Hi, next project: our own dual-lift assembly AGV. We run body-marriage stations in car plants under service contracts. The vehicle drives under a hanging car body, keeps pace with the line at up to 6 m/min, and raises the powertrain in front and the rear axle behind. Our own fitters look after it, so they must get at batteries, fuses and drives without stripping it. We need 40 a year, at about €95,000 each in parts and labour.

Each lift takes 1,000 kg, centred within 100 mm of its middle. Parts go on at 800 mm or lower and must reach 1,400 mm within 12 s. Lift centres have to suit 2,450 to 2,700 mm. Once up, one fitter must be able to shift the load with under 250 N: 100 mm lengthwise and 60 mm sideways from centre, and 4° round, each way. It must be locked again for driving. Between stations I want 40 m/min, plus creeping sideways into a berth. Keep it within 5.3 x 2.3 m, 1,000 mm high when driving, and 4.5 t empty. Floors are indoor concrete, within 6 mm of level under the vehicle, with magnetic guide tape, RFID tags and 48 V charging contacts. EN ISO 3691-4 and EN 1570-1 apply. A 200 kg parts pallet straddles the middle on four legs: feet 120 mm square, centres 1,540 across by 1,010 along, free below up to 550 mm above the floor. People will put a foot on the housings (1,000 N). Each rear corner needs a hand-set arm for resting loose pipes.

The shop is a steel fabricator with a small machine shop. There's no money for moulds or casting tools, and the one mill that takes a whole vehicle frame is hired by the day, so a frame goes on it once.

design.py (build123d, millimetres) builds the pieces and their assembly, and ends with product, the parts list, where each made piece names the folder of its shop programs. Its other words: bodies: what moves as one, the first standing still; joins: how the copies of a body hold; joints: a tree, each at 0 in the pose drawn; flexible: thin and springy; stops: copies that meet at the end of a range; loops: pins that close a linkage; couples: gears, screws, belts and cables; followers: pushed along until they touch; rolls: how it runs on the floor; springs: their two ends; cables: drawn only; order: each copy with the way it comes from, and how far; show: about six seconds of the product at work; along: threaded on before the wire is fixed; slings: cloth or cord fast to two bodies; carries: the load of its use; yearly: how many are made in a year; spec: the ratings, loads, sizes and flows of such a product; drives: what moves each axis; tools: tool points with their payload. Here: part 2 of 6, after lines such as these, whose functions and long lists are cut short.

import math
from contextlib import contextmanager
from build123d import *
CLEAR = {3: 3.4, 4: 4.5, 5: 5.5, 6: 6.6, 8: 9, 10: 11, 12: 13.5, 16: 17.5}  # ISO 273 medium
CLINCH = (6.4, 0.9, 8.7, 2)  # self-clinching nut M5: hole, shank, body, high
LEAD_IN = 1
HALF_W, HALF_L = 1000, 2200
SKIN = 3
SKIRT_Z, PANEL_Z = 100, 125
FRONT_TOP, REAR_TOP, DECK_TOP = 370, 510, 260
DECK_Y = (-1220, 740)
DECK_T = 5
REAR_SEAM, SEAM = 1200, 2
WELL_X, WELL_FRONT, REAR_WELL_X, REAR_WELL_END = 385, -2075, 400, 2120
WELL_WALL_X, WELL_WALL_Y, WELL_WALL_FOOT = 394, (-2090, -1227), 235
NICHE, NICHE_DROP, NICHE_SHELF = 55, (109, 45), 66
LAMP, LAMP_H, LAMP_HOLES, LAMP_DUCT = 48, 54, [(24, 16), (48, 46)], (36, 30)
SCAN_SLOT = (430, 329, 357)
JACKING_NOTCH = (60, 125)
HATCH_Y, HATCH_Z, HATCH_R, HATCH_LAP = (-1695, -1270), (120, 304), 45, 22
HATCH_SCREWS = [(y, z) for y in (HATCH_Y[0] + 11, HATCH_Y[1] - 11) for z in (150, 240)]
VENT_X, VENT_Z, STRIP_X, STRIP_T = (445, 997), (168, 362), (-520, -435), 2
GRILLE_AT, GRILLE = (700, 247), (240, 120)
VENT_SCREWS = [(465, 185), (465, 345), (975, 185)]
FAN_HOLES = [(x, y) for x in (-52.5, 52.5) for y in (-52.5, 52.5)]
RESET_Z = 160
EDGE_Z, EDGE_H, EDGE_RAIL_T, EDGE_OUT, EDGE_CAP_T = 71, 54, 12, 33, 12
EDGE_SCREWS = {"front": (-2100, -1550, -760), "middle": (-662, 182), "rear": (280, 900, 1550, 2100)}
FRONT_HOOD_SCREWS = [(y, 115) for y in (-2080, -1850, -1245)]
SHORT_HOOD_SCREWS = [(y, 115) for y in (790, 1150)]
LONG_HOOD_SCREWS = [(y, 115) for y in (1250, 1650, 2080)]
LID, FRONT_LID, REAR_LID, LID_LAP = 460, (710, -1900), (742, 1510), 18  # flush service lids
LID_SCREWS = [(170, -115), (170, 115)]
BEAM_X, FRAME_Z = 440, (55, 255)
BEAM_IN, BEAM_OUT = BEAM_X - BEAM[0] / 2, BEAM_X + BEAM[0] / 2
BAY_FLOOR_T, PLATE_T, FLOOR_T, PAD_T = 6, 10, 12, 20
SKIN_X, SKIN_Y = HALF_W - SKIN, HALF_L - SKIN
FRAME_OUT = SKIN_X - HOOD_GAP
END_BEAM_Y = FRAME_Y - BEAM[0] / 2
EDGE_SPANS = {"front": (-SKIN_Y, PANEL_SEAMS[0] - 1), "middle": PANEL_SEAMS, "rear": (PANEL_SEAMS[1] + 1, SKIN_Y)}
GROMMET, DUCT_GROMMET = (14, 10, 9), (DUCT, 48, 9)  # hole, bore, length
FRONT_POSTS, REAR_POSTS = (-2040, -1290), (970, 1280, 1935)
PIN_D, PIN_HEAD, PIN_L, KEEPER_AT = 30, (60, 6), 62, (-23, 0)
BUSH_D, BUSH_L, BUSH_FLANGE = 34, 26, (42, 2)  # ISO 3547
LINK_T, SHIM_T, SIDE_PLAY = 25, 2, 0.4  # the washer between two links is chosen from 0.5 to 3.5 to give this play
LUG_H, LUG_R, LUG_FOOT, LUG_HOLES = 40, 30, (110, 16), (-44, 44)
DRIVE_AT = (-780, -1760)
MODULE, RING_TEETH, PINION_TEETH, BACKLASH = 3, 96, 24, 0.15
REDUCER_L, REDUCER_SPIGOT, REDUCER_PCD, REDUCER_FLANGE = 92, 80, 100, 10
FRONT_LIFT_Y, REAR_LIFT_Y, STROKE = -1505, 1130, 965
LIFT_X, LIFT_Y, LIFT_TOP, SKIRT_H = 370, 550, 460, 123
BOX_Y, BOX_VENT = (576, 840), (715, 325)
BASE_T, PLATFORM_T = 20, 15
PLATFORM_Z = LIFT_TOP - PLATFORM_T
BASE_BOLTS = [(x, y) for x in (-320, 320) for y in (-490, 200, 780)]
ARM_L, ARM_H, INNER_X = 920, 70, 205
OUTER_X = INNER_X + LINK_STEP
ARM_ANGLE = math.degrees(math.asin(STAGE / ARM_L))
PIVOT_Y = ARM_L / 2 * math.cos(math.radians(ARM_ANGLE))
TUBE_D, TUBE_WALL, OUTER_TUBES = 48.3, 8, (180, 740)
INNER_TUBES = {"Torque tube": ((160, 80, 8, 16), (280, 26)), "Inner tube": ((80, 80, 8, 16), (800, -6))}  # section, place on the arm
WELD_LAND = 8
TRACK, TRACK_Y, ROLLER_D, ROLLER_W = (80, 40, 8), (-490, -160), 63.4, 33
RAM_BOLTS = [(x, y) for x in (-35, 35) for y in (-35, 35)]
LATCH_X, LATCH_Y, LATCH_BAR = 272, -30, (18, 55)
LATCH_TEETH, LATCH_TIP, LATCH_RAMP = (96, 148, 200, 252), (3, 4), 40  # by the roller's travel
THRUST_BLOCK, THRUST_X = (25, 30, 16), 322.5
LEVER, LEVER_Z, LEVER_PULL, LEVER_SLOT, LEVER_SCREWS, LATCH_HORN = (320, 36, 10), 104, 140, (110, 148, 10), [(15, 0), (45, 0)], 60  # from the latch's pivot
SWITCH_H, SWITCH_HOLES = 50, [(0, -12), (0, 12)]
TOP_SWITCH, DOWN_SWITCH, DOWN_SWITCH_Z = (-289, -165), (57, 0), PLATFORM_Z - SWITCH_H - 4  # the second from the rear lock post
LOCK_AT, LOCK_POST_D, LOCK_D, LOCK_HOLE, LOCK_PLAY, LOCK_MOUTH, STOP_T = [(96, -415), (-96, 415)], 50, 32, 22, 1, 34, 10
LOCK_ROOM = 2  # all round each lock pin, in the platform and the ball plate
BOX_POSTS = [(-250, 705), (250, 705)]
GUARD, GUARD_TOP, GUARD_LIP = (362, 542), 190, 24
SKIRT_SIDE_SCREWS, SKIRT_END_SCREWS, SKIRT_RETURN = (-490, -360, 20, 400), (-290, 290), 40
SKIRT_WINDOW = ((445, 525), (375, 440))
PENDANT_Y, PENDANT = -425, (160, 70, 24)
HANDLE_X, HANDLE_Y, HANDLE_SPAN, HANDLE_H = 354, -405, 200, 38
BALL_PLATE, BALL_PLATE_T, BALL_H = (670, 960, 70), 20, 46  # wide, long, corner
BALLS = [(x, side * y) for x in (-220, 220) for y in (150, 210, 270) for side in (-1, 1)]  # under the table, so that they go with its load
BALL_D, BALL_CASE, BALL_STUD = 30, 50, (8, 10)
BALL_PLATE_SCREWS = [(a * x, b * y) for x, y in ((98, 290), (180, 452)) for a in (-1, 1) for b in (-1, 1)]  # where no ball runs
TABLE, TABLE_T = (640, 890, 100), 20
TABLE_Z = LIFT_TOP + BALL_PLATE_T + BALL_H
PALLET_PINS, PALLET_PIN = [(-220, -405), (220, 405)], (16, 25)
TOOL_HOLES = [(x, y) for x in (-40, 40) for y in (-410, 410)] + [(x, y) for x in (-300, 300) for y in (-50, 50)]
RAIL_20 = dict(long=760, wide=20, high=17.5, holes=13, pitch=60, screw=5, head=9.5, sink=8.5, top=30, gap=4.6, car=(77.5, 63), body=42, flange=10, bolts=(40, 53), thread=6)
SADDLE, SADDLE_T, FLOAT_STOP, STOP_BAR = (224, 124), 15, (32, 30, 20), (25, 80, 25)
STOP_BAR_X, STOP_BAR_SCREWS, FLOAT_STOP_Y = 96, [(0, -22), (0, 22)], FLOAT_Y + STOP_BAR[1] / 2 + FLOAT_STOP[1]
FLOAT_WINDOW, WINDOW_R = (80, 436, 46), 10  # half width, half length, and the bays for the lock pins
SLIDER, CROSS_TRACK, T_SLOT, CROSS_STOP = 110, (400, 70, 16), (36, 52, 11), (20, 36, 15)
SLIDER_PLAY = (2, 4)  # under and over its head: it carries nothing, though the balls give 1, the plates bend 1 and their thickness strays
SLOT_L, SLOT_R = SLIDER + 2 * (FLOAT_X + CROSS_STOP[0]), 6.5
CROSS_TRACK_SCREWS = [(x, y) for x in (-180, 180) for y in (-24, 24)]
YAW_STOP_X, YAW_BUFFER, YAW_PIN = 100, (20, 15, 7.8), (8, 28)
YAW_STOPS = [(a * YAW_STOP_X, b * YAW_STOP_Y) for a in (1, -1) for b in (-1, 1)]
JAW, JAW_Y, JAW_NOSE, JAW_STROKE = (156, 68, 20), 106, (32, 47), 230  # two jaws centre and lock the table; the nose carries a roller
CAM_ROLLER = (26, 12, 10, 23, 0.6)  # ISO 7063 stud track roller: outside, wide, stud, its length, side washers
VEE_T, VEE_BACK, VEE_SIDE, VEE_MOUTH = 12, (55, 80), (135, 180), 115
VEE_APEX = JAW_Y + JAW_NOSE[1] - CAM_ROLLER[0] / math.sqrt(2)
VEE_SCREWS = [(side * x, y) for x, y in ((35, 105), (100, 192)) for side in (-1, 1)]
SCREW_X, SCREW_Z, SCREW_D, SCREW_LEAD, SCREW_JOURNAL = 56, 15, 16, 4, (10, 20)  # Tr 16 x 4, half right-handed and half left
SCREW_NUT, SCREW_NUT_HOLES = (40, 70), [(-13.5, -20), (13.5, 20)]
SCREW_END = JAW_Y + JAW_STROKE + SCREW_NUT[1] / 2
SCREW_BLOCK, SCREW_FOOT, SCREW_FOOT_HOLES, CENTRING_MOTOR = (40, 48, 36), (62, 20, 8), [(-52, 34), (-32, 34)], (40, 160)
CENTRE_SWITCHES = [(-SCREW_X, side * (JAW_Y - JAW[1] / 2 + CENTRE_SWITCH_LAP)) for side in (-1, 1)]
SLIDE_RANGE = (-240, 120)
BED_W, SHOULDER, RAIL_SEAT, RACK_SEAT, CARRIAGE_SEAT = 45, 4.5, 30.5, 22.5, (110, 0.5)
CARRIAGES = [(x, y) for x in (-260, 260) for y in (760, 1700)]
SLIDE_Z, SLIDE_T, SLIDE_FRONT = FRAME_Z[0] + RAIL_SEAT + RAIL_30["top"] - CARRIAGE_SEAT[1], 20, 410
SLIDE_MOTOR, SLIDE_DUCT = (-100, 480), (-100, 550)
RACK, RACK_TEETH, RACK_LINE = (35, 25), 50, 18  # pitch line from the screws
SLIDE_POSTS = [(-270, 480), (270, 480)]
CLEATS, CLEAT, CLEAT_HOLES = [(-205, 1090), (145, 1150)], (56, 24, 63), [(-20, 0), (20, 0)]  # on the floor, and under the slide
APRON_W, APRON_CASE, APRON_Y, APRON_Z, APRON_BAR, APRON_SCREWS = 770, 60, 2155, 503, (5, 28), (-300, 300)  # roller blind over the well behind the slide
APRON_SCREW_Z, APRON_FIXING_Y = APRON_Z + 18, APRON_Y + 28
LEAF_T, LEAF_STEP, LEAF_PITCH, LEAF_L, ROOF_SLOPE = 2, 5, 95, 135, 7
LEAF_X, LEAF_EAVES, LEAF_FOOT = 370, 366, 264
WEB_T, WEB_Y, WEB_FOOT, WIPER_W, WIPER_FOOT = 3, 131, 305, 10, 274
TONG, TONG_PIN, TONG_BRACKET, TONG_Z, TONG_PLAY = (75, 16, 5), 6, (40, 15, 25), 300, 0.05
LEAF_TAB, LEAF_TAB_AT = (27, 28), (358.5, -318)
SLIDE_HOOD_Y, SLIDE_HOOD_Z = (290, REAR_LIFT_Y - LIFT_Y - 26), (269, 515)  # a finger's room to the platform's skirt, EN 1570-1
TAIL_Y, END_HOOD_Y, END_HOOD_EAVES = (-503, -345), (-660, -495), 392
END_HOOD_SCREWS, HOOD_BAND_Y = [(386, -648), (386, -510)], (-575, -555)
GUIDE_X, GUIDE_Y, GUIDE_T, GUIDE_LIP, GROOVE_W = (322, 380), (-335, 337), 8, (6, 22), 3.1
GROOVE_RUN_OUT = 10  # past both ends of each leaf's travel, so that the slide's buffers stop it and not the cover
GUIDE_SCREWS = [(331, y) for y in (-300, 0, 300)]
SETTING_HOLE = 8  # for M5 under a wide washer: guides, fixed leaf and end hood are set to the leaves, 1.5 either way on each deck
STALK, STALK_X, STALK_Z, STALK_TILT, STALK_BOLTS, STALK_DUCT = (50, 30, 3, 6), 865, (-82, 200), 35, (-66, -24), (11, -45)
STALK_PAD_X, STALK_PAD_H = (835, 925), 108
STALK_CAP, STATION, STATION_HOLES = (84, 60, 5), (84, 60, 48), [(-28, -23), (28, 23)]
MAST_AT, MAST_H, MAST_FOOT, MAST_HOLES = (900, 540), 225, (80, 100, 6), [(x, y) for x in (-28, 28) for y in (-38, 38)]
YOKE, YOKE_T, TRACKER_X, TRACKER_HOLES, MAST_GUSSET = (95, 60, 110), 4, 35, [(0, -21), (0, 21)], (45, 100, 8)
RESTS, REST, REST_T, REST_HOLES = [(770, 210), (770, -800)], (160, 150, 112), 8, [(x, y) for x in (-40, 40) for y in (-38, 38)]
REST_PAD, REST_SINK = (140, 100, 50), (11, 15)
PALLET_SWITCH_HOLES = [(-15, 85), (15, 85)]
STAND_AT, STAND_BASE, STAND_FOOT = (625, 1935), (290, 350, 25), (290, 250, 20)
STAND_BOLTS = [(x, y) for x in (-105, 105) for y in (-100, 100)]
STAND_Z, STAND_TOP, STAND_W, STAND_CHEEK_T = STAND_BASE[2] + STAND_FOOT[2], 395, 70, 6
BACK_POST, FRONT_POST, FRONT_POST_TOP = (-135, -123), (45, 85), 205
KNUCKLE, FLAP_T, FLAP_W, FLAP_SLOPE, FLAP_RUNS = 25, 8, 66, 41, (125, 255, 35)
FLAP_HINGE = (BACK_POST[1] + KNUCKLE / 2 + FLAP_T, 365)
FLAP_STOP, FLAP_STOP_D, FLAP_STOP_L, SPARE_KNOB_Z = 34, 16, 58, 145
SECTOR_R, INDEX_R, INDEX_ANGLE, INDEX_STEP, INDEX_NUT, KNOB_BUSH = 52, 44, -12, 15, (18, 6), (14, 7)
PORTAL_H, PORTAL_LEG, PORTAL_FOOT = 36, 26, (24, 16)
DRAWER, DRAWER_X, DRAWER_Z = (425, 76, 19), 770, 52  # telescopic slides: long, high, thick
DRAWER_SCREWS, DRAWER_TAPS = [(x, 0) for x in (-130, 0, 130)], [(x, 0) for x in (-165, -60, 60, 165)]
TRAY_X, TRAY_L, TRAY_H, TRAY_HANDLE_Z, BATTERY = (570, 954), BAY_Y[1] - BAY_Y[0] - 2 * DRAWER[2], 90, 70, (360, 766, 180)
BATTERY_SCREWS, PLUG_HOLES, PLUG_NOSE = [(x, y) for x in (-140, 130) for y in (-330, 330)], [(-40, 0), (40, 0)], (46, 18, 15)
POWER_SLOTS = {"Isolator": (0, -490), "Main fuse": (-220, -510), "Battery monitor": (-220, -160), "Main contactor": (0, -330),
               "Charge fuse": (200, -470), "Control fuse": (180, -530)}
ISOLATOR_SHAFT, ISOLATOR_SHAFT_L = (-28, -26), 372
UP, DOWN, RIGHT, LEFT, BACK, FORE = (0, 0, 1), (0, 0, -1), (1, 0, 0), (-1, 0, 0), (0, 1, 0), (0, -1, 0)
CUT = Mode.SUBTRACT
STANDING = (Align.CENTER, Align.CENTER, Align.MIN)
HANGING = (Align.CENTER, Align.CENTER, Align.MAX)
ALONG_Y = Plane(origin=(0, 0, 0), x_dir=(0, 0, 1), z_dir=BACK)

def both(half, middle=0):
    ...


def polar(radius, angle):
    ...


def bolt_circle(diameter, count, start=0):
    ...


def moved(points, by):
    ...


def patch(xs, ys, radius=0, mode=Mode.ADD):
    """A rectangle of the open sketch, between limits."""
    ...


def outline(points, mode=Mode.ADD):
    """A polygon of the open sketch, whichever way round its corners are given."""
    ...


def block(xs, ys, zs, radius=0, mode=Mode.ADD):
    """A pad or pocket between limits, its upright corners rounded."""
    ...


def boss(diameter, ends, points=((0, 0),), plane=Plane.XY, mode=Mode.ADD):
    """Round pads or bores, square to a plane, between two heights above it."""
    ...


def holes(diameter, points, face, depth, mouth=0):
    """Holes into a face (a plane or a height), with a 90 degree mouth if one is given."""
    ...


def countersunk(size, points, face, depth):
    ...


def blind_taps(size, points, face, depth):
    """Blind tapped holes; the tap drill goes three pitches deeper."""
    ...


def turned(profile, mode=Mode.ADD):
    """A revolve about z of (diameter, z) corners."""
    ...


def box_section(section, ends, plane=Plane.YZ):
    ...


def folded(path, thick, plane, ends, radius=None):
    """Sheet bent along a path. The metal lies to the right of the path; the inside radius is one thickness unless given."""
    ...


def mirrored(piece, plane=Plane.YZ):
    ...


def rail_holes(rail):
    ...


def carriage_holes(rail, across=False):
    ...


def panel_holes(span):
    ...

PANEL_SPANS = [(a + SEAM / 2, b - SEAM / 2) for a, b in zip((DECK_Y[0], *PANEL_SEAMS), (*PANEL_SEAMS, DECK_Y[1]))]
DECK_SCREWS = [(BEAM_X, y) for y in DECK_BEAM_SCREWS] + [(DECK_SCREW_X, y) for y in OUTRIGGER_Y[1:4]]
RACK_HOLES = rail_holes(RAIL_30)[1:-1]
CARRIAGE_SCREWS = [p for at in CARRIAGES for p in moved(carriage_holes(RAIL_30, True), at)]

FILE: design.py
def scissor_arm(bores, tubes, keepers, web=()):
    with BuildPart() as part:
        with BuildSketch():
            with Locations((ARM_L / 2, 0)):
                SlotCenterToCenter(ARM_L, ARM_H)
            if web:
                outline(web)
        extrude(amount=-LINK_T)
        for k, bore in enumerate(bores):
            holes(bore, [(k * ARM_L / 2, 0)], 0, LINK_T, bore + 2 * LEAD_IN)
        holes(6, [(x, 0) for x in keepers], 0, LINK_T)
        holes(8, tubes, 0, LINK_T)  # fixture holes, which vent the cross tubes
    return part.part


def make_inner_arm():
    """The right one. Its back rises to carry the torque tube above the line shaft."""
    (back_xs, back_ys), (nose_xs, nose_ys) = [[both(size / 2 + WELD_LAND, middle) for size, middle in zip(section, at)] for section, at in INNER_TUBES.values()]
    web = [(0, ARM_H / 2), *[(x, back_ys[1]) for x in back_xs], (nose_xs[1], nose_ys[1]), (ARM_L, ARM_H / 2),
           (ARM_L, -ARM_H / 2), *[(x, nose_ys[0]) for x in nose_xs[::-1]], (back_xs[1], -ARM_H / 2)]
    return scissor_arm((PIN_D, PIN_D, PIN_D), [at for _, at in INNER_TUBES.values()], (KEEPER_AT[0], ARM_L / 2 + KEEPER_AT[0], ARM_L - KEEPER_AT[0]), web)


def make_left_inner_arm():
    return mirrored(make_inner_arm(), Plane.XZ)


def make_outer_arm():
    return scissor_arm((BUSH_D, BUSH_D, PIN_D), [(x, 0) for x in OUTER_TUBES], (ARM_L + KEEPER_AT[0],))


def cross_box(name):
    with BuildPart() as part:
        box_section(INNER_TUBES[name][0], both(INNER_X))
    return part.part


def make_torque_tube():
    return cross_box("Torque tube")


def make_inner_tube():
    return cross_box("Inner tube")


def make_outer_tube():
    with BuildPart() as part:
        with BuildSketch(Plane.YZ):
            Circle(TUBE_D / 2)
            Circle(TUBE_D / 2 - TUBE_WALL, mode=CUT)
        extrude(amount=OUTER_X, both=True)
    return part.part


def make_roller_track():
    wide, high, wall = TRACK
    with BuildPart() as part:
        with BuildSketch(Plane.YZ):
            patch(both(wide / 2), (0, high))
            patch(both(wide / 2 - wall), (wall, high), mode=CUT)
        extrude(amount=(TRACK_Y[1] - TRACK_Y[0]) / 2, both=True)
    return part.part


ROLLER_PROFILE = [(BUSH_D, -ROLLER_W), (ROLLER_D - 2, -ROLLER_W), (ROLLER_D, 1 - ROLLER_W), (ROLLER_D, -1), (ROLLER_D - 2, 0), (BUSH_D + 2, 0), (BUSH_D, -1)]


def make_scissor_roller():
    with BuildPart() as part:
        turned(ROLLER_PROFILE)
    return part.part


LATCH_FIXING = [(x, sum(LATCH_BAR) / 2) for x in (-330, -140)]


def make_safety_latch():
    (low, high), (land, below) = LATCH_BAR, LATCH_TIP
    faces = [travel - round(PIVOT_Y) - PIN_D / 2 - LATCH_Y for travel in LATCH_TEETH]
    root = land + (low + below) / math.tan(math.radians(LATCH_RAMP))
    with BuildPart() as part:
        with BuildSketch():
            Circle(LUG_R)
            outline([(faces[0] - root, low), (-60, low), (-18, -24), (18, 24), (-25, high), (faces[0] - root, high)])
            with Locations(*[(x, 0) for x in faces]):
                outline([(0, low), (-root, low), (-land, -below), (0, -below)])
            outline([(-25, 0), (LUG_R, 0), (LATCH_HORN, high), (LATCH_HORN, LEVER_Z), (0, LEVER_Z), (-25, high)])
        extrude(amount=LINK_T)
        blind_taps(6, [(LINK_T / 2, x) for x, _ in LEVER_SCREWS], ALONG_Y.offset(LEVER_Z), 12)
        holes(PIN_D, [(0, 0)], Plane((0, 0, 0), RIGHT, DOWN), LINK_T, PIN_D + 2 * LEAD_IN)
        holes(8, LATCH_FIXING, LINK_T, LINK_T)
        holes(6, [KEEPER_AT], LINK_T, LINK_T)
    return part.part


def make_latch_lever():
    """The solenoid pulls it down by the slot. Its long end balances a quarter of the latch, which leaves 28 N to pull, friction included."""
    (long, wide, thick), (near, far, slot) = LEVER, LEVER_SLOT
    with BuildPart() as part:
        with BuildSketch():
            patch((0, long), (LINK_T / 2 - wide, LINK_T / 2), 4)
            with Locations(((near + far) / 2, (LINK_T - wide) / 2)):
                SlotOverall(far - near, slot, mode=CUT)
        extrude(amount=thick)
        holes(CLEAR[6], LEVER_SCREWS, thick, thick)
    return part.part


def make_thrust_block():
    """Welded before the latch's lug: it takes the pull of a laden platform, 48 kN, off the lug's screws."""
    with BuildPart() as part:
        Box(*THRUST_BLOCK, align=STANDING)
    return part.part


def make_switch_bracket():
    with BuildPart() as part:
        with BuildSketch():
            patch((18, DOWN_SWITCH[0] + 21), both(24))
            Circle(LOCK_POST_D / 2, mode=CUT)
        extrude(amount=PLATE_T)
        holes(4, moved(SWITCH_HOLES, DOWN_SWITCH), PLATE_T, PLATE_T)
    return part.part


LOCK_POST_H = PLATFORM_Z - STOP_T - BASE_T


def make_lock_post():
    with BuildPart() as part:
        Cylinder(LOCK_POST_D / 2, LOCK_POST_H, align=STANDING)
        blind_taps(16, [(0, 0)], LOCK_POST_H, 28)
    return part.part


LOCK_L = TABLE_Z + TABLE_T - 1 - BASE_T - LOCK_POST_H
LOCK_PROFILE = [(0, -24), (13, -24), (16, -22.5), (16, -5), (13, -5), (13, 0), (LOCK_D, 0), (LOCK_D, LOCK_L - 32), (LOCK_HOLE - LOCK_PLAY, LOCK_L - 26),
                (LOCK_HOLE - LOCK_PLAY, LOCK_L - 8.5), (4, LOCK_L), (0, LOCK_L)]


def make_lock_pin():
    with BuildPart() as part:
        turned(LOCK_PROFILE)
        holes(6, [(0, LOCK_L - 42)], Plane.YZ.offset(LOCK_D / 2), LOCK_D)  # for a tommy bar
    return part.part


def make_down_stop():
    with BuildPart() as part:
        Cylinder(LOCK_POST_D / 2, STOP_T, align=STANDING)
        holes(LOCK_D + 1, [(0, 0)], STOP_T, STOP_T)
    return part.part


HANDLE_HOLES = [(x, y) for x in both(HANDLE_X) for y in both(HANDLE_SPAN / 2, HANDLE_Y)]
SCREW_BLOCK_BOLTS = [(SCREW_X + x, side * (SCREW_END + y)) for x, y in SCREW_FOOT_HOLES for side in (-1, 1)]
CENTRING_MOTOR_AT = (SCREW_X, SCREW_END + SCREW_BLOCK[1] / 2)


def make_platform():
    with BuildPart() as part:
        with BuildSketch():
            RectangleRounded(2 * (LIFT_X - SKIN), 2 * (LIFT_Y - SKIN), 5)
        extrude(amount=PLATFORM_T)
        countersunk(10, RAM_BOLTS, PLATFORM_T, PLATFORM_T)
        countersunk(6, [(x, -y) for x, y in HANDLE_HOLES], Plane((0, 0, 0), RIGHT, DOWN), PLATFORM_T)
        holes(10, BALL_PLATE_SCREWS + [(x, PIVOT_Y + y) for x in both(INNER_X + LINK_T / 2) for y in LUG_HOLES], PLATFORM_T, PLATFORM_T)
        holes(5, [p[::-1] for p in rail_holes(RAIL_20)], PLATFORM_T, PLATFORM_T)
        holes(LOCK_D + 2 * LOCK_ROOM, LOCK_AT, PLATFORM_T, PLATFORM_T)
        holes(12, CENTRE_SWITCHES, PLATFORM_T, PLATFORM_T)
        holes(6, SCREW_BLOCK_BOLTS, PLATFORM_T, PLATFORM_T)
        holes(CENTRING_MOTOR[0] + 2, [CENTRING_MOTOR_AT], PLATFORM_T, PLATFORM_T)
        for side in (-1, 1):
            blind_taps(6, [(y, 0) for y in SKIRT_SIDE_SCREWS], Plane((side * (LIFT_X - SKIN), 0, PLATFORM_T / 2), BACK, (side, 0, 0)), 12)
            blind_taps(6, [(x, 0) for x in SKIRT_END_SCREWS], Plane((0, side * (LIFT_Y - SKIN), PLATFORM_T / 2), RIGHT, (0, side, 0)), 12)
    return part.part


def make_right_skirt():
    with BuildPart() as part:
        folded([(-SKIRT_RETURN, LIFT_Y), (0, LIFT_Y), (0, -LIFT_Y), (-SKIRT_RETURN, -LIFT_Y)], SKIN, Plane.XY, (-SKIRT_H, 0))
        with BuildSketch(Plane.YZ):
            patch(SKIRT_WINDOW[0], [z - LIFT_TOP for z in SKIRT_WINDOW[1]], 5)
        extrude(amount=-SKIN, mode=CUT)
        holes(CLEAR[6], [(y, -PLATFORM_T / 2) for y in SKIRT_SIDE_SCREWS], Plane.YZ, SKIN)
        holes(14, [(PENDANT_Y, -PLATFORM_T - 9)], Plane.YZ, SKIN)
    return part.part


def make_left_skirt():
    return mirrored(make_right_skirt())


def make_end_skirt():
    with BuildPart() as part:
        with BuildSketch():
            patch(both(LIFT_X - SKIRT_RETURN - 0.5), (-SKIRT_H, 0))
        extrude(amount=SKIN)
        holes(CLEAR[6], [(x, -PLATFORM_T / 2) for x in SKIRT_END_SCREWS], SKIN, SKIN)
    return part.part


def make_guard_side():
    with BuildPart() as part:
        folded([(0, 0), (0, GUARD_TOP - BASE_T), (GUARD_LIP, GUARD_TOP - BASE_T)], SKIN, Plane.XZ, both(GUARD[1] - GUARD_LIP - 1))
        along, up = polar(KEEPER_AT[0], -ARM_ANGLE)
        holes(8, [(y, LUG_H + up) for y in both(PIVOT_Y + along)], Plane.YZ.offset(SKIN), SKIN)  # for a driver on the roller pin's screw
    return part.part


def make_guard_end():
    with BuildPart() as part:
        folded([(0, 0), (0, GUARD_TOP - BASE_T), (GUARD_LIP, GUARD_TOP - BASE_T)], SKIN, Plane.XZ, both(GUARD[0]))
        with BuildSketch(Plane.YZ):
            RectangleRounded(380, 160, 10)  # for the line shaft, cables and air
        extrude(amount=SKIN, mode=CUT)
    return part.part


def make_motor_box():
    middle = sum(BOX_Y) / 2
    with BuildPart() as part:
        folded([(-LIFT_X, BASE_T), (-LIFT_X, LIFT_TOP), (LIFT_X, LIFT_TOP), (LIFT_X, BASE_T)], SKIN, Plane.XZ, both(BOX_Y[1] - middle))
        with BuildSketch(Plane.YZ):
            patch((-70, 10), (0, 115), 10)  # cable way
        extrude(amount=LIFT_X, mode=CUT)
        holes(30, [(BOX_VENT[0] - middle, BOX_VENT[1])], Plane.YZ.offset(LIFT_X), 2 * LIFT_X)
        holes(CLEAR[6], moved(BOX_POSTS, (0, -middle)), LIFT_TOP, SKIN)
    return part.part


def make_motor_box_wall():
    with BuildPart() as part:
        with BuildSketch() as wall:
            patch(both(LIFT_X - SKIN), (BASE_T, LIFT_TOP - SKIN))
            fillet(wall.vertices().group_by(Axis.Y)[-1], SKIN)
            patch(both(190), (0, 100), 10, CUT)
        extrude(amount=SKIN)
        holes(5, [(x, APRON_SCREW_Z - SLIDE_Z - SLIDE_T) for x in APRON_SCREWS], SKIN, SKIN)
    return part.part


def make_ball_plate():
    """The table's balls run on its two hard sides; rail, stops and centring drive lie in its window."""
    half, end, bay = FLOAT_WINDOW
    stops, pins = both(STOP_BAR_X + FLOAT_STOP[0] / 2), both(LOCK_AT[0][0] + LOCK_D / 2 + LOCK_ROOM)
    with BuildPart() as part:
        with BuildSketch() as plan:
            Rectangle(*BALL_PLATE[:2])
            chamfer(plan.vertices(), BALL_PLATE[2])
            for xs, ys in ((both(half), both(end)), (stops, both(FLOAT_STOP_Y)), (pins, (end - bay, end)), (pins, (-end, bay - end))):
                patch(xs, ys, WINDOW_R, CUT)
        extrude(amount=BALL_PLATE_T)
        countersunk(10, BALL_PLATE_SCREWS, BALL_PLATE_T, BALL_PLATE_T)
    return part.part


def make_stop_bar():
    with BuildPart() as part:
        Box(*STOP_BAR, align=HANGING)
        holes(8, STOP_BAR_SCREWS, 0, STOP_BAR[2])
    return part.part


def make_float_stop():
    wide, long, high = FLOAT_STOP
    with BuildPart() as part:
        with BuildSketch() as plan:
            patch(both(wide / 2), (0, long))
            fillet(plan.vertices().group_by(Axis.Y)[0], WINDOW_R)
        extrude(amount=high)
    return part.part


def make_centring_jaw():
    """One wing takes the lead screw's nut; the centre switch sees the other."""
    (wide, long, thick), (nose, reach) = JAW, JAW_NOSE
    with BuildPart() as part:
        with BuildSketch():
            RectangleRounded(wide, long, 5)
            patch(both(nose / 2), (0, reach + nose / 2), 10)
        extrude(amount=thick)
        countersunk(6, carriage_holes(RAIL_20, True) + [p for x in both(SCREW_X) for p in moved(SCREW_NUT_HOLES, (x, 0))], thick, thick)
        holes(CAM_ROLLER[2], [(0, reach)], thick, thick)
    return part.part


def make_centring_vee():
    """Its square notch finds the roller wherever the table has floated to."""
    tip = VEE_APEX + VEE_MOUTH
    side = [VEE_BACK, VEE_SIDE, (VEE_SIDE[0], tip), (VEE_MOUTH, tip)]
    with BuildPart() as part:
        with BuildSketch() as plan:
            outline([*side, (0, VEE_APEX), *[(-x, y) for x, y in side[::-1]]])
            fillet(plan.vertices(), 8)
        extrude(amount=VEE_T)
        countersunk(8, VEE_SCREWS, VEE_T, VEE_T)
    return part.part


def make_yaw_buffer():
    across, high, bore = YAW_BUFFER
    with BuildPart() as part:
        Cylinder(across / 2, high, align=STANDING)
        holes(bore, [(0, 0)], high, high)
    return part.part


SADDLE_SCREWS = [p for x in both(STOP_BAR_X) for p in moved(STOP_BAR_SCREWS, (x, 0))]


def make_saddle():
    with BuildPart() as part:
        with BuildSketch():
            RectangleRounded(*SADDLE, 4)
        extrude(amount=SADDLE_T)
        countersunk(6, carriage_holes(RAIL_20, True), SADDLE_T, SADDLE_T)
        countersunk(8, SADDLE_SCREWS, SADDLE_T, SADDLE_T)
        holes(8, [(0, 0)], SADDLE_T, SADDLE_T)
        holes(YAW_PIN[0] - 0.02, YAW_STOPS, SADDLE_T, SADDLE_T)  # P7
    return part.part


SLIDER_NECK = TABLE_Z - T_SLOT[2] + SLIDER_PLAY[0] - LIFT_TOP - RAIL_20["top"] - SADDLE_T
SLIDER_H = SLIDER_NECK + T_SLOT[2] - sum(SLIDER_PLAY)


def make_slider():
    with BuildPart() as part:
        with BuildSketch():
            RectangleRounded(SLIDER, T_SLOT[0] - 0.2, 7)
        extrude(amount=SLIDER_NECK)
        with BuildSketch(Plane.XY.offset(SLIDER_NECK)):
            RectangleRounded(SLIDER, T_SLOT[1] - 1, 7)
        extrude(amount=SLIDER_H - SLIDER_NECK)
        holes(10.1, [(0, 0)], SLIDER_H, SLIDER_H)
        holes(18, [(0, 0)], SLIDER_H, SLIDER_H - 9.8)
    return part.part


def make_cross_track():
    long, wide, high = CROSS_TRACK
    with BuildPart() as part:
        Box(long, wide, high, align=HANGING)
        with BuildSketch():
            RectangleRounded(SLOT_L, T_SLOT[0], SLOT_R)
        extrude(amount=-high, mode=CUT)
        with BuildSketch():
            RectangleRounded(SLOT_L, T_SLOT[1], SLOT_R)
        extrude(amount=-T_SLOT[2], mode=CUT)
        holes(8, CROSS_TRACK_SCREWS, 0, high)
    return part.part


def make_cross_stop():
    long, wide, high = CROSS_STOP
    with BuildPart() as part:
        with BuildSketch() as plan:
            patch((-long, 0), both(wide / 2))
            fillet(plan.vertices().group_by(Axis.X)[-1], SLOT_R)
        extrude(amount=high)
    return part.part

def make_table():
    with BuildPart() as part:
        with BuildSketch() as plan:
            Rectangle(*TABLE[:2])
            chamfer(plan.vertices(), TABLE[2])
            fillet(plan.vertices(), 30)
        extrude(amount=TABLE_T)
        countersunk(8, CROSS_TRACK_SCREWS, TABLE_T, TABLE_T)
        holes(12, TOOL_HOLES, TABLE_T, TABLE_T)
        holes(10, PALLET_PINS, TABLE_T, TABLE_T)
        underside = Plane((0, 0, 0), RIGHT, DOWN)
        blind_taps(BALL_STUD[0], BALLS, underside, BALL_STUD[1] + 2)
        blind_taps(8, [(x, side * y) for x, y in VEE_SCREWS for side in (-1, 1)], underside, 10)
        holes(LOCK_HOLE, [(x, -y) for x, y in LOCK_AT], underside, TABLE_T, LOCK_MOUTH)
    return part.part


# ======== Rear slide

def make_slide_plate():
    with BuildPart() as part:
        with BuildSketch():
            patch(both(LIFT_X - 20), (SLIDE_FRONT, REAR_LIFT_Y + BOX_Y[1]), 20)
            for ys in ((590, 1010), (1290, 1870)):
                patch(both(190), ys, 40, CUT)
        extrude(amount=SLIDE_T)
        holes(12, moved(BASE_BOLTS, (0, REAR_LIFT_Y)), SLIDE_T, SLIDE_T)
        for _, y in CARRIAGES[:2]:
            block(both(LIFT_X), both(CARRIAGE_SEAT[0] / 2, y), (0, CARRIAGE_SEAT[1]), mode=CUT)  # ground in one plane
        holes(CLEAR[10], CARRIAGE_SCREWS, SLIDE_T, SLIDE_T)
        holes(REDUCER_SPIGOT + 0.5, [SLIDE_MOTOR], SLIDE_T, SLIDE_T)
        holes(36, [SLIDE_DUCT], SLIDE_T, SLIDE_T)
        holes(6, moved(bolt_circle(REDUCER_PCD, 4, 45), SLIDE_MOTOR) + moved(CLEAT_HOLES, CLEATS[1]), SLIDE_T, SLIDE_T)
    return part.part


RACK_L = RACK_TEETH * math.pi * MODULE


def make_rack():
    slope, half = math.tan(math.radians(20)), (math.pi * MODULE / 2 + BACKLASH) / 2
    with BuildPart() as part:
        with BuildSketch():
            patch(both(RACK_L / 2), (MODULE - RACK[0], MODULE))
            with GridLocations(math.pi * MODULE, 0, RACK_TEETH + 1, 1):
                outline([(side * (half + y * slope), y) for side, y in ((-1, MODULE), (-1, -1.25 * MODULE), (1, -1.25 * MODULE), (1, MODULE))], CUT)
        extrude(amount=RACK[1])
        holes(CLEAR[8], moved(RACK_HOLES, (0, -RACK_LINE)), RACK[1], RACK[1])
    return part.part


# ======== Telescopic cover

def gable(half, eaves, foot):
    return [(-half, foot), (-half, eaves), (0, eaves + half * math.tan(math.radians(ROOF_SLOPE))), (half, eaves), (half, foot)]


def leaf_path(inset, foot):
    """The first leaf's outside, set in by a distance."""
    return gable(LEAF_X - inset, LEAF_EAVES - inset * math.tan(math.radians(45 - ROOF_SLOPE / 2)), foot)


def leaf_front(k):
    return SLIDE_HOOD_Y[0] - LEAF_PITCH * (k + 1)


def leaf_range(k):
    return [end * (5 - k) / 5 for end in SLIDE_RANGE]


def leaf(k, ys=(0, LEAF_L), foot=LEAF_FOOT):
    """Leaf k from the slide, y from its front edge."""
    with BuildPart() as part:
        folded(leaf_path(k * LEAF_STEP, foot), LEAF_T, Plane.XZ, (-ys[1], -ys[0]))
    return part.part


def make_first_leaf():
    return leaf(0, foot=SLIDE_HOOD_Z[0])


def make_second_leaf():
    return leaf(1)


def make_third_leaf():
    return leaf(2)


def make_fourth_leaf():
    return leaf(3)


def make_fifth_leaf():
    return leaf(4)


def make_fixed_leaf():
    return leaf(5, (TAIL_Y[1] - 20 - leaf_front(5), LEAF_L))


def leaf_web(k):
    """The rear wall of leaf k, which carries a foot on its roof."""
    with BuildPart() as part:
        with BuildSketch() as web:
            outline(leaf_path(k * LEAF_STEP + LEAF_T, WEB_FOOT))
            fillet(web.vertices().filter_by(lambda v: v.Y > WEB_FOOT + 1), LEAF_T)
        extrude(amount=WEB_T)
    return part.part


def make_first_web():
    return leaf_web(0)


def make_second_web():
    return leaf_web(1)


def make_third_web():
    return leaf_web(2)


def make_fourth_web():
    return leaf_web(3)


def make_fifth_web():
    return leaf_web(4)


def make_fixed_web():
    return leaf_web(5)


def leaf_wiper(k):
    """Under the front edge of leaf k: it wipes the next leaf, rests on it and holds it down."""
    with BuildPart() as part:
        folded(leaf_path(k * LEAF_STEP + LEAF_T, WIPER_FOOT), LEAF_STEP - LEAF_T, Plane.XZ, (-WIPER_W, 0), LEAF_T)
    return part.part


def make_leaf_tab():
    with BuildPart() as part:
        Box(*LEAF_TAB, WEB_T, align=STANDING)
        holes(SETTING_HOLE, [(0, 0)], WEB_T, WEB_T)
    return part.part


def make_tong_bracket():
    with BuildPart() as part:
        Box(*TONG_BRACKET, align=STANDING)
        blind_taps(5, [(0, 0)], Plane((0, 0, 0), RIGHT, DOWN), 9)
    return part.part


def tong_link(places, tapped):
    """A bar of the lazy tongs that space the leaves evenly."""
    half, wide, thick = TONG
    with BuildPart() as part:
        with BuildSketch():
            with Locations((half * (places[0] + places[-1]) / 2, 0)):
                SlotCenterToCenter(half * (places[-1] - places[0]), wide)
        extrude(amount=thick)
        for k in places:
            holes(5 if k == tapped else TONG_PIN + 0.1, [(half * k, 0)], thick, thick)
    return part.part


def make_first_tong():
    return tong_link((0, 1), 1)


def make_middle_tong():
    return tong_link((-1, 0, 1), 1)


def make_last_tong():
    return tong_link((-1, 0), None)


TAIL_PATH = leaf_path(5 * LEAF_STEP - LEAF_T, DECK_TOP)


def make_cover_tail():
    with BuildPart() as part:
        folded(TAIL_PATH, LEAF_T, Plane.XZ, (0, TAIL_Y[1] - TAIL_Y[0]))
    return part.part


def make_end_hood():
    foot, [(key_x, key_y)] = DECK_TOP + LEAF_T, moved([ISOLATOR_SHAFT], POWER_SLOTS["Isolator"])
    roof = Plane(Pos(key_x, key_y - END_HOOD_Y[1], END_HOOD_EAVES + (LEAF_X + key_x) * math.tan(math.radians(ROOF_SLOPE))) * Rot(0, -ROOF_SLOPE, 0))
    with BuildPart() as part:
        folded([(-BEAM_IN, foot), *gable(LEAF_X, END_HOOD_EAVES, foot), (BEAM_IN, foot)], LEAF_T, Plane.XZ, (0, END_HOOD_Y[1] - END_HOOD_Y[0]))
        holes(SETTING_HOLE, [(side * x, y - END_HOOD_Y[1]) for x, y in END_HOOD_SCREWS for side in (-1, 1)], foot, LEAF_T)
        boss(20, both(2 * LEAF_T), plane=roof, mode=CUT)  # for the isolator's key
    return part.part


def make_hood_band():
    path = gable(LEAF_X + LEAF_T, END_HOOD_EAVES + LEAF_T * math.tan(math.radians(45 - ROOF_SLOPE / 2)), DECK_TOP + 4 * LEAF_T)
    with BuildPart() as part:
        folded(path, LEAF_T, Plane.XZ, (0, HOOD_BAND_Y[1] - HOOD_BAND_Y[0]), 2 * LEAF_T)
    return part.part


def make_end_hood_rib():
    with BuildPart() as part:
        with BuildSketch() as rib:
            outline(gable(LEAF_X - LEAF_T, END_HOOD_EAVES - LEAF_T * math.tan(math.radians(45 - ROOF_SLOPE / 2)), LEAF_FOOT))
            fillet(rib.vertices().filter_by(lambda v: v.Y > LEAF_FOOT + 1), LEAF_T)
            outline(TAIL_PATH, CUT)
        extrude(amount=LEAF_T)
    return part.part


def make_slide_hood():
    half, (low, high) = LEAF_X + LEAF_T, SLIDE_HOOD_Z
    with BuildPart() as part:
        folded([(-half, low), (-half, high), (half, high), (half, low)], LEAF_T, Plane.XZ, (SLIDE_HOOD_Y[0] - SLIDE_HOOD_Y[1], 0))
        holes(CLEAR[6], moved(SLIDE_POSTS, (0, -SLIDE_HOOD_Y[0])), high, LEAF_T)
    return part.part


def make_slide_hood_wall():
    with BuildPart() as part:
        with BuildSketch() as wall:
            outline([*gable(LEAF_X, LEAF_EAVES + 0.5, 0)[1:4], *[(x, SLIDE_HOOD_Z[1] - LEAF_T) for x in (LEAF_X, -LEAF_X)]])
            fillet(wall.vertices().group_by(Axis.Y)[-1], LEAF_T)
        extrude(amount=-LEAF_T)
    return part.part


def leaf_grooves():
    """Middle and ends of the groove that each leaf's wall runs in."""
    ends = [(leaf_front(k) + leaf_range(k)[0] - GROOVE_RUN_OUT, leaf_front(k) + LEAF_L + leaf_range(k)[1] + GROOVE_RUN_OUT) for k in range(1, 5)]
    ends.append((GUIDE_Y[0] - 3, leaf_front(5) + LEAF_L + 2))
    return [(LEAF_X - (k + 1) * LEAF_STEP - LEAF_T / 2, ys) for k, ys in enumerate(ends)]


def make_right_leaf_guide():
    with BuildPart() as part:
        block((GUIDE_X[0] - LEAF_X, GUIDE_X[1] - LEAF_X), GUIDE_Y, (0, GUIDE_LIP[1]))
        block((GUIDE_X[0] - LEAF_X, GUIDE_X[1] - LEAF_X - GUIDE_LIP[0]), GUIDE_Y, (GUIDE_T, GUIDE_LIP[1]), mode=CUT)
        with BuildSketch(Plane.XY.offset(LEAF_FOOT - DECK_TOP)):
            for x, ys in leaf_grooves():
                with Locations((x - LEAF_X, sum(ys) / 2)):
                    SlotOverall(ys[1] - ys[0], GROOVE_W, rotation=90)
        extrude(amount=GUIDE_T, mode=CUT)
        holes(SETTING_HOLE, moved([*GUIDE_SCREWS, LEAF_TAB_AT], (-LEAF_X, 0)), GUIDE_T, GUIDE_T)
    return part.part


def make_left_leaf_guide():
    return mirrored(make_right_leaf_guide())


# ======== Housings and decks

def niche_z(top):
    return (top - NICHE_DROP[0], top - NICHE_DROP[1])


def lid_opening(at, top):
    block(*[both(LID / 2 + 1, middle) for middle in at], (top - SKIN, top), 11, CUT)


def make_service_lid():
    with BuildPart() as part:
        block(both(LID / 2), both(LID / 2), (0, SKIN), 10)
        holes(CLEAR[8], LID_SCREWS, SKIN, SKIN)
    return part.part


def make_lid_frame():
    with BuildPart() as part:
        with BuildSketch():
            RectangleRounded(LID + 2 * LID_LAP, LID + 2 * LID_LAP, 20)
            patch((LID_LAP - LID / 2, LID_SCREWS[0][0] - LID_LAP), both(LID / 2 - LID_LAP), 20, CUT)
        extrude(amount=DECK_T)
        holes(8, LID_SCREWS, DECK_T, DECK_T)
    return part.part


def make_front_hood():
    rear = DECK_Y[0]
    with BuildPart() as part:
        folded([(-HALF_W, SKIRT_Z), (-HALF_W, FRONT_TOP), (HALF_W, FRONT_TOP), (HALF_W, SKIRT_Z)], SKIN, Plane.XZ, (-rear, HALF_L))
        block(both(HALF_W), (rear - 3 * SKIN, rear), (FRONT_TOP - 3 * SKIN, FRONT_TOP), mode=CUT)
        for side in (-1, 1):
            folded([(rear - 20, FRONT_TOP), (rear, FRONT_TOP), (rear, DECK_TOP)], SKIN, Plane.YZ, (side * WELL_X, side * (HALF_W - 3 * SKIN)))
        block(both(WELL_X), (WELL_FRONT, 0), (DECK_TOP, FRONT_TOP), 12, CUT)
        with BuildSketch(Plane.YZ):
            patch(both(NICHE, -HALF_L), niche_z(FRONT_TOP), 4)
            patch(both(JACKING_NOTCH[0] / 2, DRIVE_AT[1]), (0, JACKING_NOTCH[1]), 5)
        extrude(amount=HALF_W, both=True, mode=CUT)
        with BuildSketch(Plane.YZ):
            patch((HATCH_Y[0] + HATCH_LAP, HATCH_Y[1] - HATCH_LAP), (HATCH_Z[0] + HATCH_LAP, HATCH_Z[1] - HATCH_LAP), 25)
        extrude(amount=-HALF_W, mode=CUT)
        holes(CLEAR[6], HATCH_SCREWS, Plane.YZ.offset(-SKIN_X), SKIN)
        holes(CLEAR[6], FRONT_HOOD_SCREWS, Plane.YZ.offset(HALF_W), 2 * HALF_W)
        holes(CLEAR[6], [(x, y) for x in both(BEAM_X) for y in FRONT_POSTS], FRONT_TOP, SKIN)
        lid_opening(FRONT_LID, FRONT_TOP)
    return part.part


def make_well_wall():
    """Keeps hands in the lift's well from the steering gears and the electrical bay."""
    with BuildPart() as part:
        with BuildSketch():
            patch(WELL_WALL_Y, (WELL_WALL_FOOT, FRONT_TOP - SKIN), 3)
        extrude(amount=SKIN)
    return part.part


def make_stalk_pad():
    """Welded behind the panel and under the hood's top; the origin lies on the stalk's middle, at the top of the housing."""
    with BuildPart() as part:
        with BuildSketch():
            patch([x - STALK_X for x in STALK_PAD_X], (-SKIN - STALK_PAD_H, -SKIN), 5)
        extrude(amount=PLATE_T / 2, both=True)
        holes(8, [(0, z) for z in STALK_BOLTS], PLATE_T / 2, PLATE_T)
        holes(GROMMET[0], [STALK_DUCT], PLATE_T / 2, PLATE_T)
    return part.part


def stalk_holes(top, sides):
    for side in sides:
        holes(CLEAR[8], [(side * STALK_X, top + z) for z in STALK_BOLTS], SKIN, SKIN)
        holes(GROMMET[0] + 2, [(side * (STALK_X + STALK_DUCT[0]), top + STALK_DUCT[1])], SKIN, SKIN)


def grille():
    """Two rows of air slots, and the fan's four holes between them."""
    with BuildSketch() as slots:
        with Locations(GRILLE_AT):
            with GridLocations(15, GRILLE[1] / 2 + 2, GRILLE[0] // 15 + 1, 2):
                SlotOverall(GRILLE[1] / 2 - 3, 5, rotation=90)
    extrude(slots.sketch, SKIN, mode=CUT)
    holes(CLEAR[4], moved(FAN_HOLES, GRILLE_AT), SKIN, SKIN)


def end_panel(top, vented):
    with BuildPart() as part:
        with BuildSketch() as panel:
            patch(both(SKIN_X), (PANEL_Z, top - SKIN))
            fillet(panel.vertices().group_by(Axis.Y)[-1], SKIN)
            for x in both(HALF_W):
                patch(both(NICHE, x), niche_z(top), 4, CUT)
            patch(both(SCAN_SLOT[0]), SCAN_SLOT[1:], 4, CUT)
            if not vented:
                patch(both(GRILLE[0] / 2 + 8, GRILLE_AT[0]), both(GRILLE[1] / 2 + 5, GRILLE_AT[1]), 5, CUT)
        extrude(amount=SKIN)
        stalk_holes(top, (-1, 1))
        holes(16, [(0, RESET_Z)], SKIN, SKIN)
        if vented:
            grille()
        else:
            holes(CLINCH[0], VENT_SCREWS, SKIN, SKIN)
    return part.part


def make_front_panel():
    return end_panel(FRONT_TOP, False)


def make_rear_panel():
    return end_panel(REAR_TOP, True)


def make_vent_panel():
    with BuildPart() as part:
        with BuildSketch():
            patch(VENT_X, VENT_Z, 4)
            patch(both(NICHE, HALF_W), niche_z(FRONT_TOP), 4, CUT)
        extrude(amount=SKIN)
        grille()
        stalk_holes(FRONT_TOP, (1,))
        holes(CLEAR[5], VENT_SCREWS, SKIN, SKIN)
    return part.part


def make_cover_strip():
    with BuildPart() as part:
        block(STRIP_X, VENT_Z, (0, STRIP_T), 4)
    return part.part


def make_hatch():
    with BuildPart() as part:
        with BuildSketch() as plate:
            patch((0, HATCH_Y[1] - HATCH_Y[0]), HATCH_Z)
            fillet(plate.vertices().group_by(Axis.Y)[-1], HATCH_R)
            fillet(plate.vertices().group_by(Axis.Y)[0], 12)
        extrude(amount=SKIN)
        holes(CLEAR[6], moved(HATCH_SCREWS, (-HATCH_Y[0], 0)), SKIN, SKIN)
    return part.part


def rear_hood(ys, screws):
    """One length of the right rear housing, in the vehicle's coordinates."""
    folded([(REAR_WELL_X, DECK_TOP), (REAR_WELL_X, REAR_TOP), (HALF_W, REAR_TOP), (HALF_W, SKIRT_Z)], SKIN, Plane.XZ, (-ys[1], -ys[0]))
    holes(CLEAR[6], screws, Plane.YZ.offset(HALF_W), SKIN)
    holes(CLEAR[6], [(BEAM_X, y) for y in REAR_POSTS if ys[0] < y < ys[1]], REAR_TOP, SKIN)


def make_short_hood():
    with BuildPart() as part:
        rear_hood((DECK_Y[1], REAR_SEAM), SHORT_HOOD_SCREWS)
    return part.part


def make_right_long_hood():
    with BuildPart() as part:
        rear_hood((REAR_SEAM + SEAM, HALF_L), LONG_HOOD_SCREWS)
        block((0, REAR_WELL_X + 4 * SKIN), (SKIN_Y, HALF_L), (0, REAR_TOP), mode=CUT)
        with BuildSketch(Plane.YZ.offset(SKIN_X)):
            patch(both(NICHE, HALF_L), niche_z(REAR_TOP), 4)
            patch(both(JACKING_NOTCH[0] / 2, -DRIVE_AT[1]), (0, JACKING_NOTCH[1]), 5)
        extrude(amount=SKIN, mode=CUT)
        holes(CLEAR[10], moved(STAND_BOLTS, STAND_AT), REAR_TOP, SKIN)
        lid_opening(REAR_LID, REAR_TOP)
    return part.part


def make_left_long_hood():
    return mirrored(make_right_long_hood())


def make_hood_wall():
    with BuildPart() as part:
        with BuildSketch() as wall:
            patch(both((HALF_W - REAR_WELL_X) / 2 - SKIN), (DECK_TOP - 2, REAR_TOP - SKIN))
            fillet(wall.vertices().group_by(Axis.Y)[-1], SKIN)
        extrude(amount=-SKIN)
    return part.part


def make_rear_bridge():
    with BuildPart() as part:
        block(both(REAR_WELL_X - 1), (0, HALF_L - REAR_WELL_END), (-SKIN, 0))
        holes(CLEAR[5], [(x, APRON_FIXING_Y - REAR_WELL_END) for x in APRON_SCREWS], 0, SKIN)
    return part.part


def make_lamp_niche():
    """Floor and two walls behind a corner's notch; the corner is the origin."""
    size, high = NICHE_SHELF, NICHE_DROP[0] - NICHE_DROP[1] + 6
    with BuildPart() as part:
        folded([(size, high), (size, -SKIN), (0, -SKIN)], SKIN, Plane.XZ, (3 * SKIN - size, 0))
        folded([(size, high), (size, -SKIN), (0, -SKIN)], SKIN, Plane.YZ, (0, size - 3 * SKIN))
        holes(CLEAR[4], LAMP_HOLES, Plane.YZ.offset(size), SKIN)
        holes(GROMMET[0], [LAMP_DUCT[::-1]], ALONG_Y.offset(size), SKIN)
    return part.part


def deck(side):
    inner = GUIDE_X[0] - 2
    with BuildPart() as part:
        with BuildSketch():
            patch((side * WELL_X, side * HALF_W), (DECK_Y[0] + 1, DECK_Y[1] - 1))
            patch((side * inner, side * HALF_W), (END_HOOD_Y[0], GUIDE_Y[1]))
        extrude(amount=DECK_T)
        countersunk(6, [(side * x, y) for x, y in DECK_SCREWS], DECK_T, DECK_T)
        holes(5, [(side * x, y) for x, y in [*GUIDE_SCREWS, LEAF_TAB_AT, *END_HOOD_SCREWS]], DECK_T, DECK_T)
        holes(5, [p for x, y in RESTS for p in moved(REST_HOLES, (side * x, y))], DECK_T, DECK_T)
        if side > 0:
            holes(5, moved(MAST_HOLES, MAST_AT), DECK_T, DECK_T)
        holes(GROMMET[0], [MAST_AT if side > 0 else PALLET_SWITCH_AT], DECK_T, DECK_T)
    return part.part


PALLET_SWITCH_AT = (-RESTS[0][0] - 40, RESTS[0][1] + REST[1] / 2 + 15)


def make_right_deck():
    return deck(1)


def make_left_deck():
    return deck(-1)


def side_panel(span):
    ys = both((span[1] - span[0]) / 2)
    with BuildPart() as part:
        with BuildSketch():
            patch(ys, (SKIRT_Z, FRAME_Z[1] - 0.5), 2)
        extrude(amount=SKIN)
        holes(CLEAR[6], panel_holes(ys), SKIN, SKIN)
    return part.part


def make_side_panel():
    return side_panel(PANEL_SPANS[0])


def make_battery_panel():
    return side_panel(PANEL_SPANS[1])


EDGE_RAIL = [(side * y, z) for side in (1, -1) for y, z in [(EDGE_H / 2, 0), (EDGE_H / 2, EDGE_RAIL_T), (12, EDGE_RAIL_T), (12, 9), (18, 9), (18, 5)][::side]]


def edge_rail(which):
    """A length of the C-rail that carries the safety edge."""
    span = EDGE_SPANS[which]
    with BuildPart() as part:
        with BuildSketch(Plane.YZ):
            outline(EDGE_RAIL)
        extrude(amount=span[1] - span[0])
        countersunk(6, [(y - span[0], 0) for y in EDGE_SCREWS[which]], 5, 5)
        if which != "middle":
            holes(12, [(math.copysign(END_BEAM_Y, span[0]) - span[0], 0)], 5, 5)
    return part.part


def make_front_edge_rail():
    return edge_rail("front")


def make_middle_edge_rail():
    return edge_rail("middle")


def make_rear_edge_rail():
    return edge_rail("rear")


# ======== Stalks, mast, pallet rests and folding arms

def make_right_stalk():
    """Its top slopes down toward +x; the panel lies at +y."""
    with BuildPart() as part:
        box_section(STALK, (STALK_Z[0], STALK_Z[1] + STALK[0]), Plane.XY)
        split(bisect_by=Plane(Pos(0, 0, STALK_Z[1]) * Rot(0, STALK_TILT, 0)), keep=Keep.BOTTOM)
        holes(CLEAR[8], [(0, z) for z in STALK_BOLTS], Plane.XZ.offset(STALK[1] / 2), STALK[1])
        holes(14, [(0, z) for z in STALK_BOLTS], Plane.XZ.offset(STALK[1] / 2), STALK[2])  # the heads pass the outer wall
        holes(GROMMET[0], [STALK_DUCT[::-1]], ALONG_Y.offset(STALK[1] / 2), STALK[2])
    return part.part


def make_left_stalk():
    return mirrored(make_right_stalk())


def make_stalk_cap():
    with BuildPart() as part:
        with BuildSketch():
            RectangleRounded(*STALK_CAP[:2], 8)
            SlotOverall(44, 16, mode=CUT)
        extrude(amount=STALK_CAP[2])
        holes(CLEAR[4], STATION_HOLES, STALK_CAP[2], STALK_CAP[2])
    return part.part


def make_mast():
    with BuildPart() as part:
        box_section(STALK, (0, MAST_H), Plane.XY)
    return part.part


def make_mast_foot():
    with BuildPart() as part:
        with BuildSketch():
            RectangleRounded(*MAST_FOOT[:2], 8)
            RectangleRounded(STALK[0] - 2 * STALK[2], STALK[1] - 2 * STALK[2], STALK[3], mode=CUT)
        extrude(amount=MAST_FOOT[2])
        holes(CLEAR[5], MAST_HOLES, MAST_FOOT[2], MAST_FOOT[2])
    return part.part


def make_mast_gusset():
    wide, high, toe = MAST_GUSSET
    with BuildPart() as part:
        with BuildSketch(Plane.XZ):
            outline([(0, -toe), (toe, 0), (wide, 0), (wide, -toe), (toe, -high), (0, -high)])
        extrude(amount=YOKE_T / 2, both=True)
    return part.part


def make_sensor_shelf():
    half, wide, _ = YOKE
    with BuildPart() as part:
        with BuildSketch():
            RectangleRounded(2 * half, wide, 3)
        extrude(amount=YOKE_T)
        holes(GROMMET[0], [(0, 0)], YOKE_T, YOKE_T)
    return part.part


def make_sensor_yoke():
    half, wide, high = YOKE
    with BuildPart() as part:
        folded([(YOKE_T - half, YOKE_T), (YOKE_T - half, high), (half, high)], YOKE_T, Plane.XZ, both(wide / 2))
        holes(26, [(TRACKER_X, 0)], high, YOKE_T)
        holes(CLEAR[4], moved(TRACKER_HOLES, (TRACKER_X, 0)), high, YOKE_T)
    return part.part


def make_pallet_rest():
    wide, long, high = REST
    with BuildPart() as part:
        folded([(long / 2, high), (long / 2, 0), (-long / 2, 0), (-long / 2, high)], REST_T, Plane.YZ, both(wide / 2), 10)
        holes(CLEAR[5], REST_HOLES, REST_T, REST_T)
        holes(5, [(z, x - 40) for x, z in PALLET_SWITCH_HOLES], ALONG_Y.offset(long / 2), REST_T)
    return part.part


def make_rest_end():
    """Welded across a rest's outer end, so that the pallet's feet can't slide off."""
    _, long, high = REST
    with BuildPart() as part:
        with BuildSketch(Plane.YZ):
            patch(both(long / 2), (2, high))
        extrude(amount=REST_T)
    return part.part


def make_rest_pad():
    with BuildPart() as part:
        Box(*REST_PAD, align=STANDING)
        holes(CLEAR[5], REST_HOLES, REST_PAD[2], REST_PAD[2])
        holes(REST_SINK[0], REST_HOLES, REST_PAD[2], REST_SINK[1])
    return part.part


def make_stand_portal():
    """Under the hood, it carries a stand down to the main beam and the side plate."""
    (toe, step), foot, top = PORTAL_FOOT, FRAME_Z[1], REAR_TOP - SKIN
    leg = BEAM_X + toe / 2
    with BuildPart() as part:
        with BuildSketch():
            patch((leg, FRAME_OUT), (foot, top))
            patch((BEAM_X - toe, leg), (foot, foot + step))
            patch((leg + PORTAL_LEG, FRAME_OUT - PORTAL_LEG), (0, top - PORTAL_H), 20, CUT)
        extrude(amount=PAD_T / 2, both=True)
        holes(CLEAR[10], [(0, BEAM_X)], ALONG_Y.offset(foot + step), step)
        blind_taps(10, [(0, x) for x, _ in moved(STAND_BOLTS[::2], STAND_AT)], ALONG_Y.offset(top), 18)
    return part.part


def stand_plate(size):
    with BuildPart() as part:
        with BuildSketch():
            RectangleRounded(*size[:2], 12)
        extrude(amount=size[2])
        holes(CLEAR[10], STAND_BOLTS, size[2], size[2])
    return part.part


def make_stand_base():
    return stand_plate(STAND_BASE)


def make_stand_foot():
    return stand_plate(STAND_FOOT)


def make_stand_back():
    with BuildPart() as part:
        Box(BACK_POST[1] - BACK_POST[0], STAND_W, STAND_TOP - STAND_Z, align=STANDING)
    return part.part


STAND_LEG = (FRONT_POST[1] - FRONT_POST[0], STAND_W, 5, 10)


def make_stand_leg():
    with BuildPart() as part:
        box_section(STAND_LEG, (0, FRONT_POST_TOP - STAND_Z), Plane.XY)
    return part.part


INDEX_AT = moved([polar(INDEX_R, INDEX_ANGLE)], FLAP_HINGE)[0]


def stand_cheek(bores):
    with BuildPart() as part:
        with BuildSketch() as side:
            outline([(BACK_POST[0], 235), (FRONT_POST[0], 100), (FRONT_POST[1], 100), (FRONT_POST[1], 220), (-60, STAND_TOP), (BACK_POST[0], STAND_TOP)])
            fillet(side.vertices(), 6)
        extrude(amount=STAND_CHEEK_T)
        for bore, at in bores.items():
            holes(bore, [at], STAND_CHEEK_T, STAND_CHEEK_T)
    return part.part


def make_stand_cheek():
    return stand_cheek({10.2: FLAP_HINGE})


def make_index_cheek():
    return stand_cheek({KNOB_BUSH[0]: FLAP_HINGE, 12: INDEX_AT})


def make_index_sector():
    with BuildPart() as part:
        with BuildSketch():
            Circle(SECTOR_R)
            patch((-18, SECTOR_R), (-SECTOR_R, KNUCKLE / 2), mode=Mode.INTERSECT)
            patch((-SECTOR_R, KNUCKLE / 2), (-KNUCKLE / 2, SECTOR_R), mode=CUT)
        extrude(amount=STAND_CHEEK_T)
        holes(INDEX_PIN + 0.2, [polar(INDEX_R, INDEX_ANGLE - angle) for angle in range(0, 91, INDEX_STEP)], STAND_CHEEK_T, STAND_CHEEK_T)
    return part.part


def make_arm_stop():
    with BuildPart() as part:
        Cylinder(FLAP_STOP_D / 2, FLAP_STOP_L)
    return part.part


def make_arm_knuckle():
    half = STAND_W / 2 - 0.1
    with BuildPart() as part:
        Box(KNUCKLE, KNUCKLE, 2 * half)
        for side in (-1, 1):
            blind_taps(10, [(0, 0)], Plane((0, 0, side * half), RIGHT, (0, 0, side)), 22)
    return part.part


def make_folding_arm():
    top = KNUCKLE / 2 + FLAP_T
    run, drop = polar(FLAP_RUNS[1], -FLAP_SLOPE)
    with BuildPart() as part:
        folded([(0, top), (FLAP_RUNS[0], top), (FLAP_RUNS[0] + run, top + drop), (FLAP_RUNS[0] + run + FLAP_RUNS[2], top + drop)], FLAP_T, Plane.XZ, both(FLAP_W / 2), 10)
    return part.part


# ======== Supply and controls

TRAY_W = TRAY_X[1] - TRAY_X[0]


def make_battery_tray():
    with BuildPart() as part:
        for plane, half, other in ((Plane.XZ, TRAY_W / 2, TRAY_L / 2), (Plane.YZ, TRAY_L / 2, TRAY_W / 2)):
            folded([(half, TRAY_H), (half, 0), (-half, 0), (-half, TRAY_H)], SKIN, plane, both(other - 3 * SKIN), 4)
        holes(CLEAR[6], [(y, TRAY_HANDLE_Z) for y in both(HANDLE_SPAN / 2)], Plane.YZ.offset(TRAY_W / 2), SKIN)
        holes(CLEAR[6], moved(DRAWER_TAPS, (DRAWER_X - sum(TRAY_X) / 2, DRAWER_Z)), Plane.XZ.offset(TRAY_L / 2), TRAY_L)
        holes(CLEAR[8], BATTERY_SCREWS, SKIN, SKIN)
    return part.part
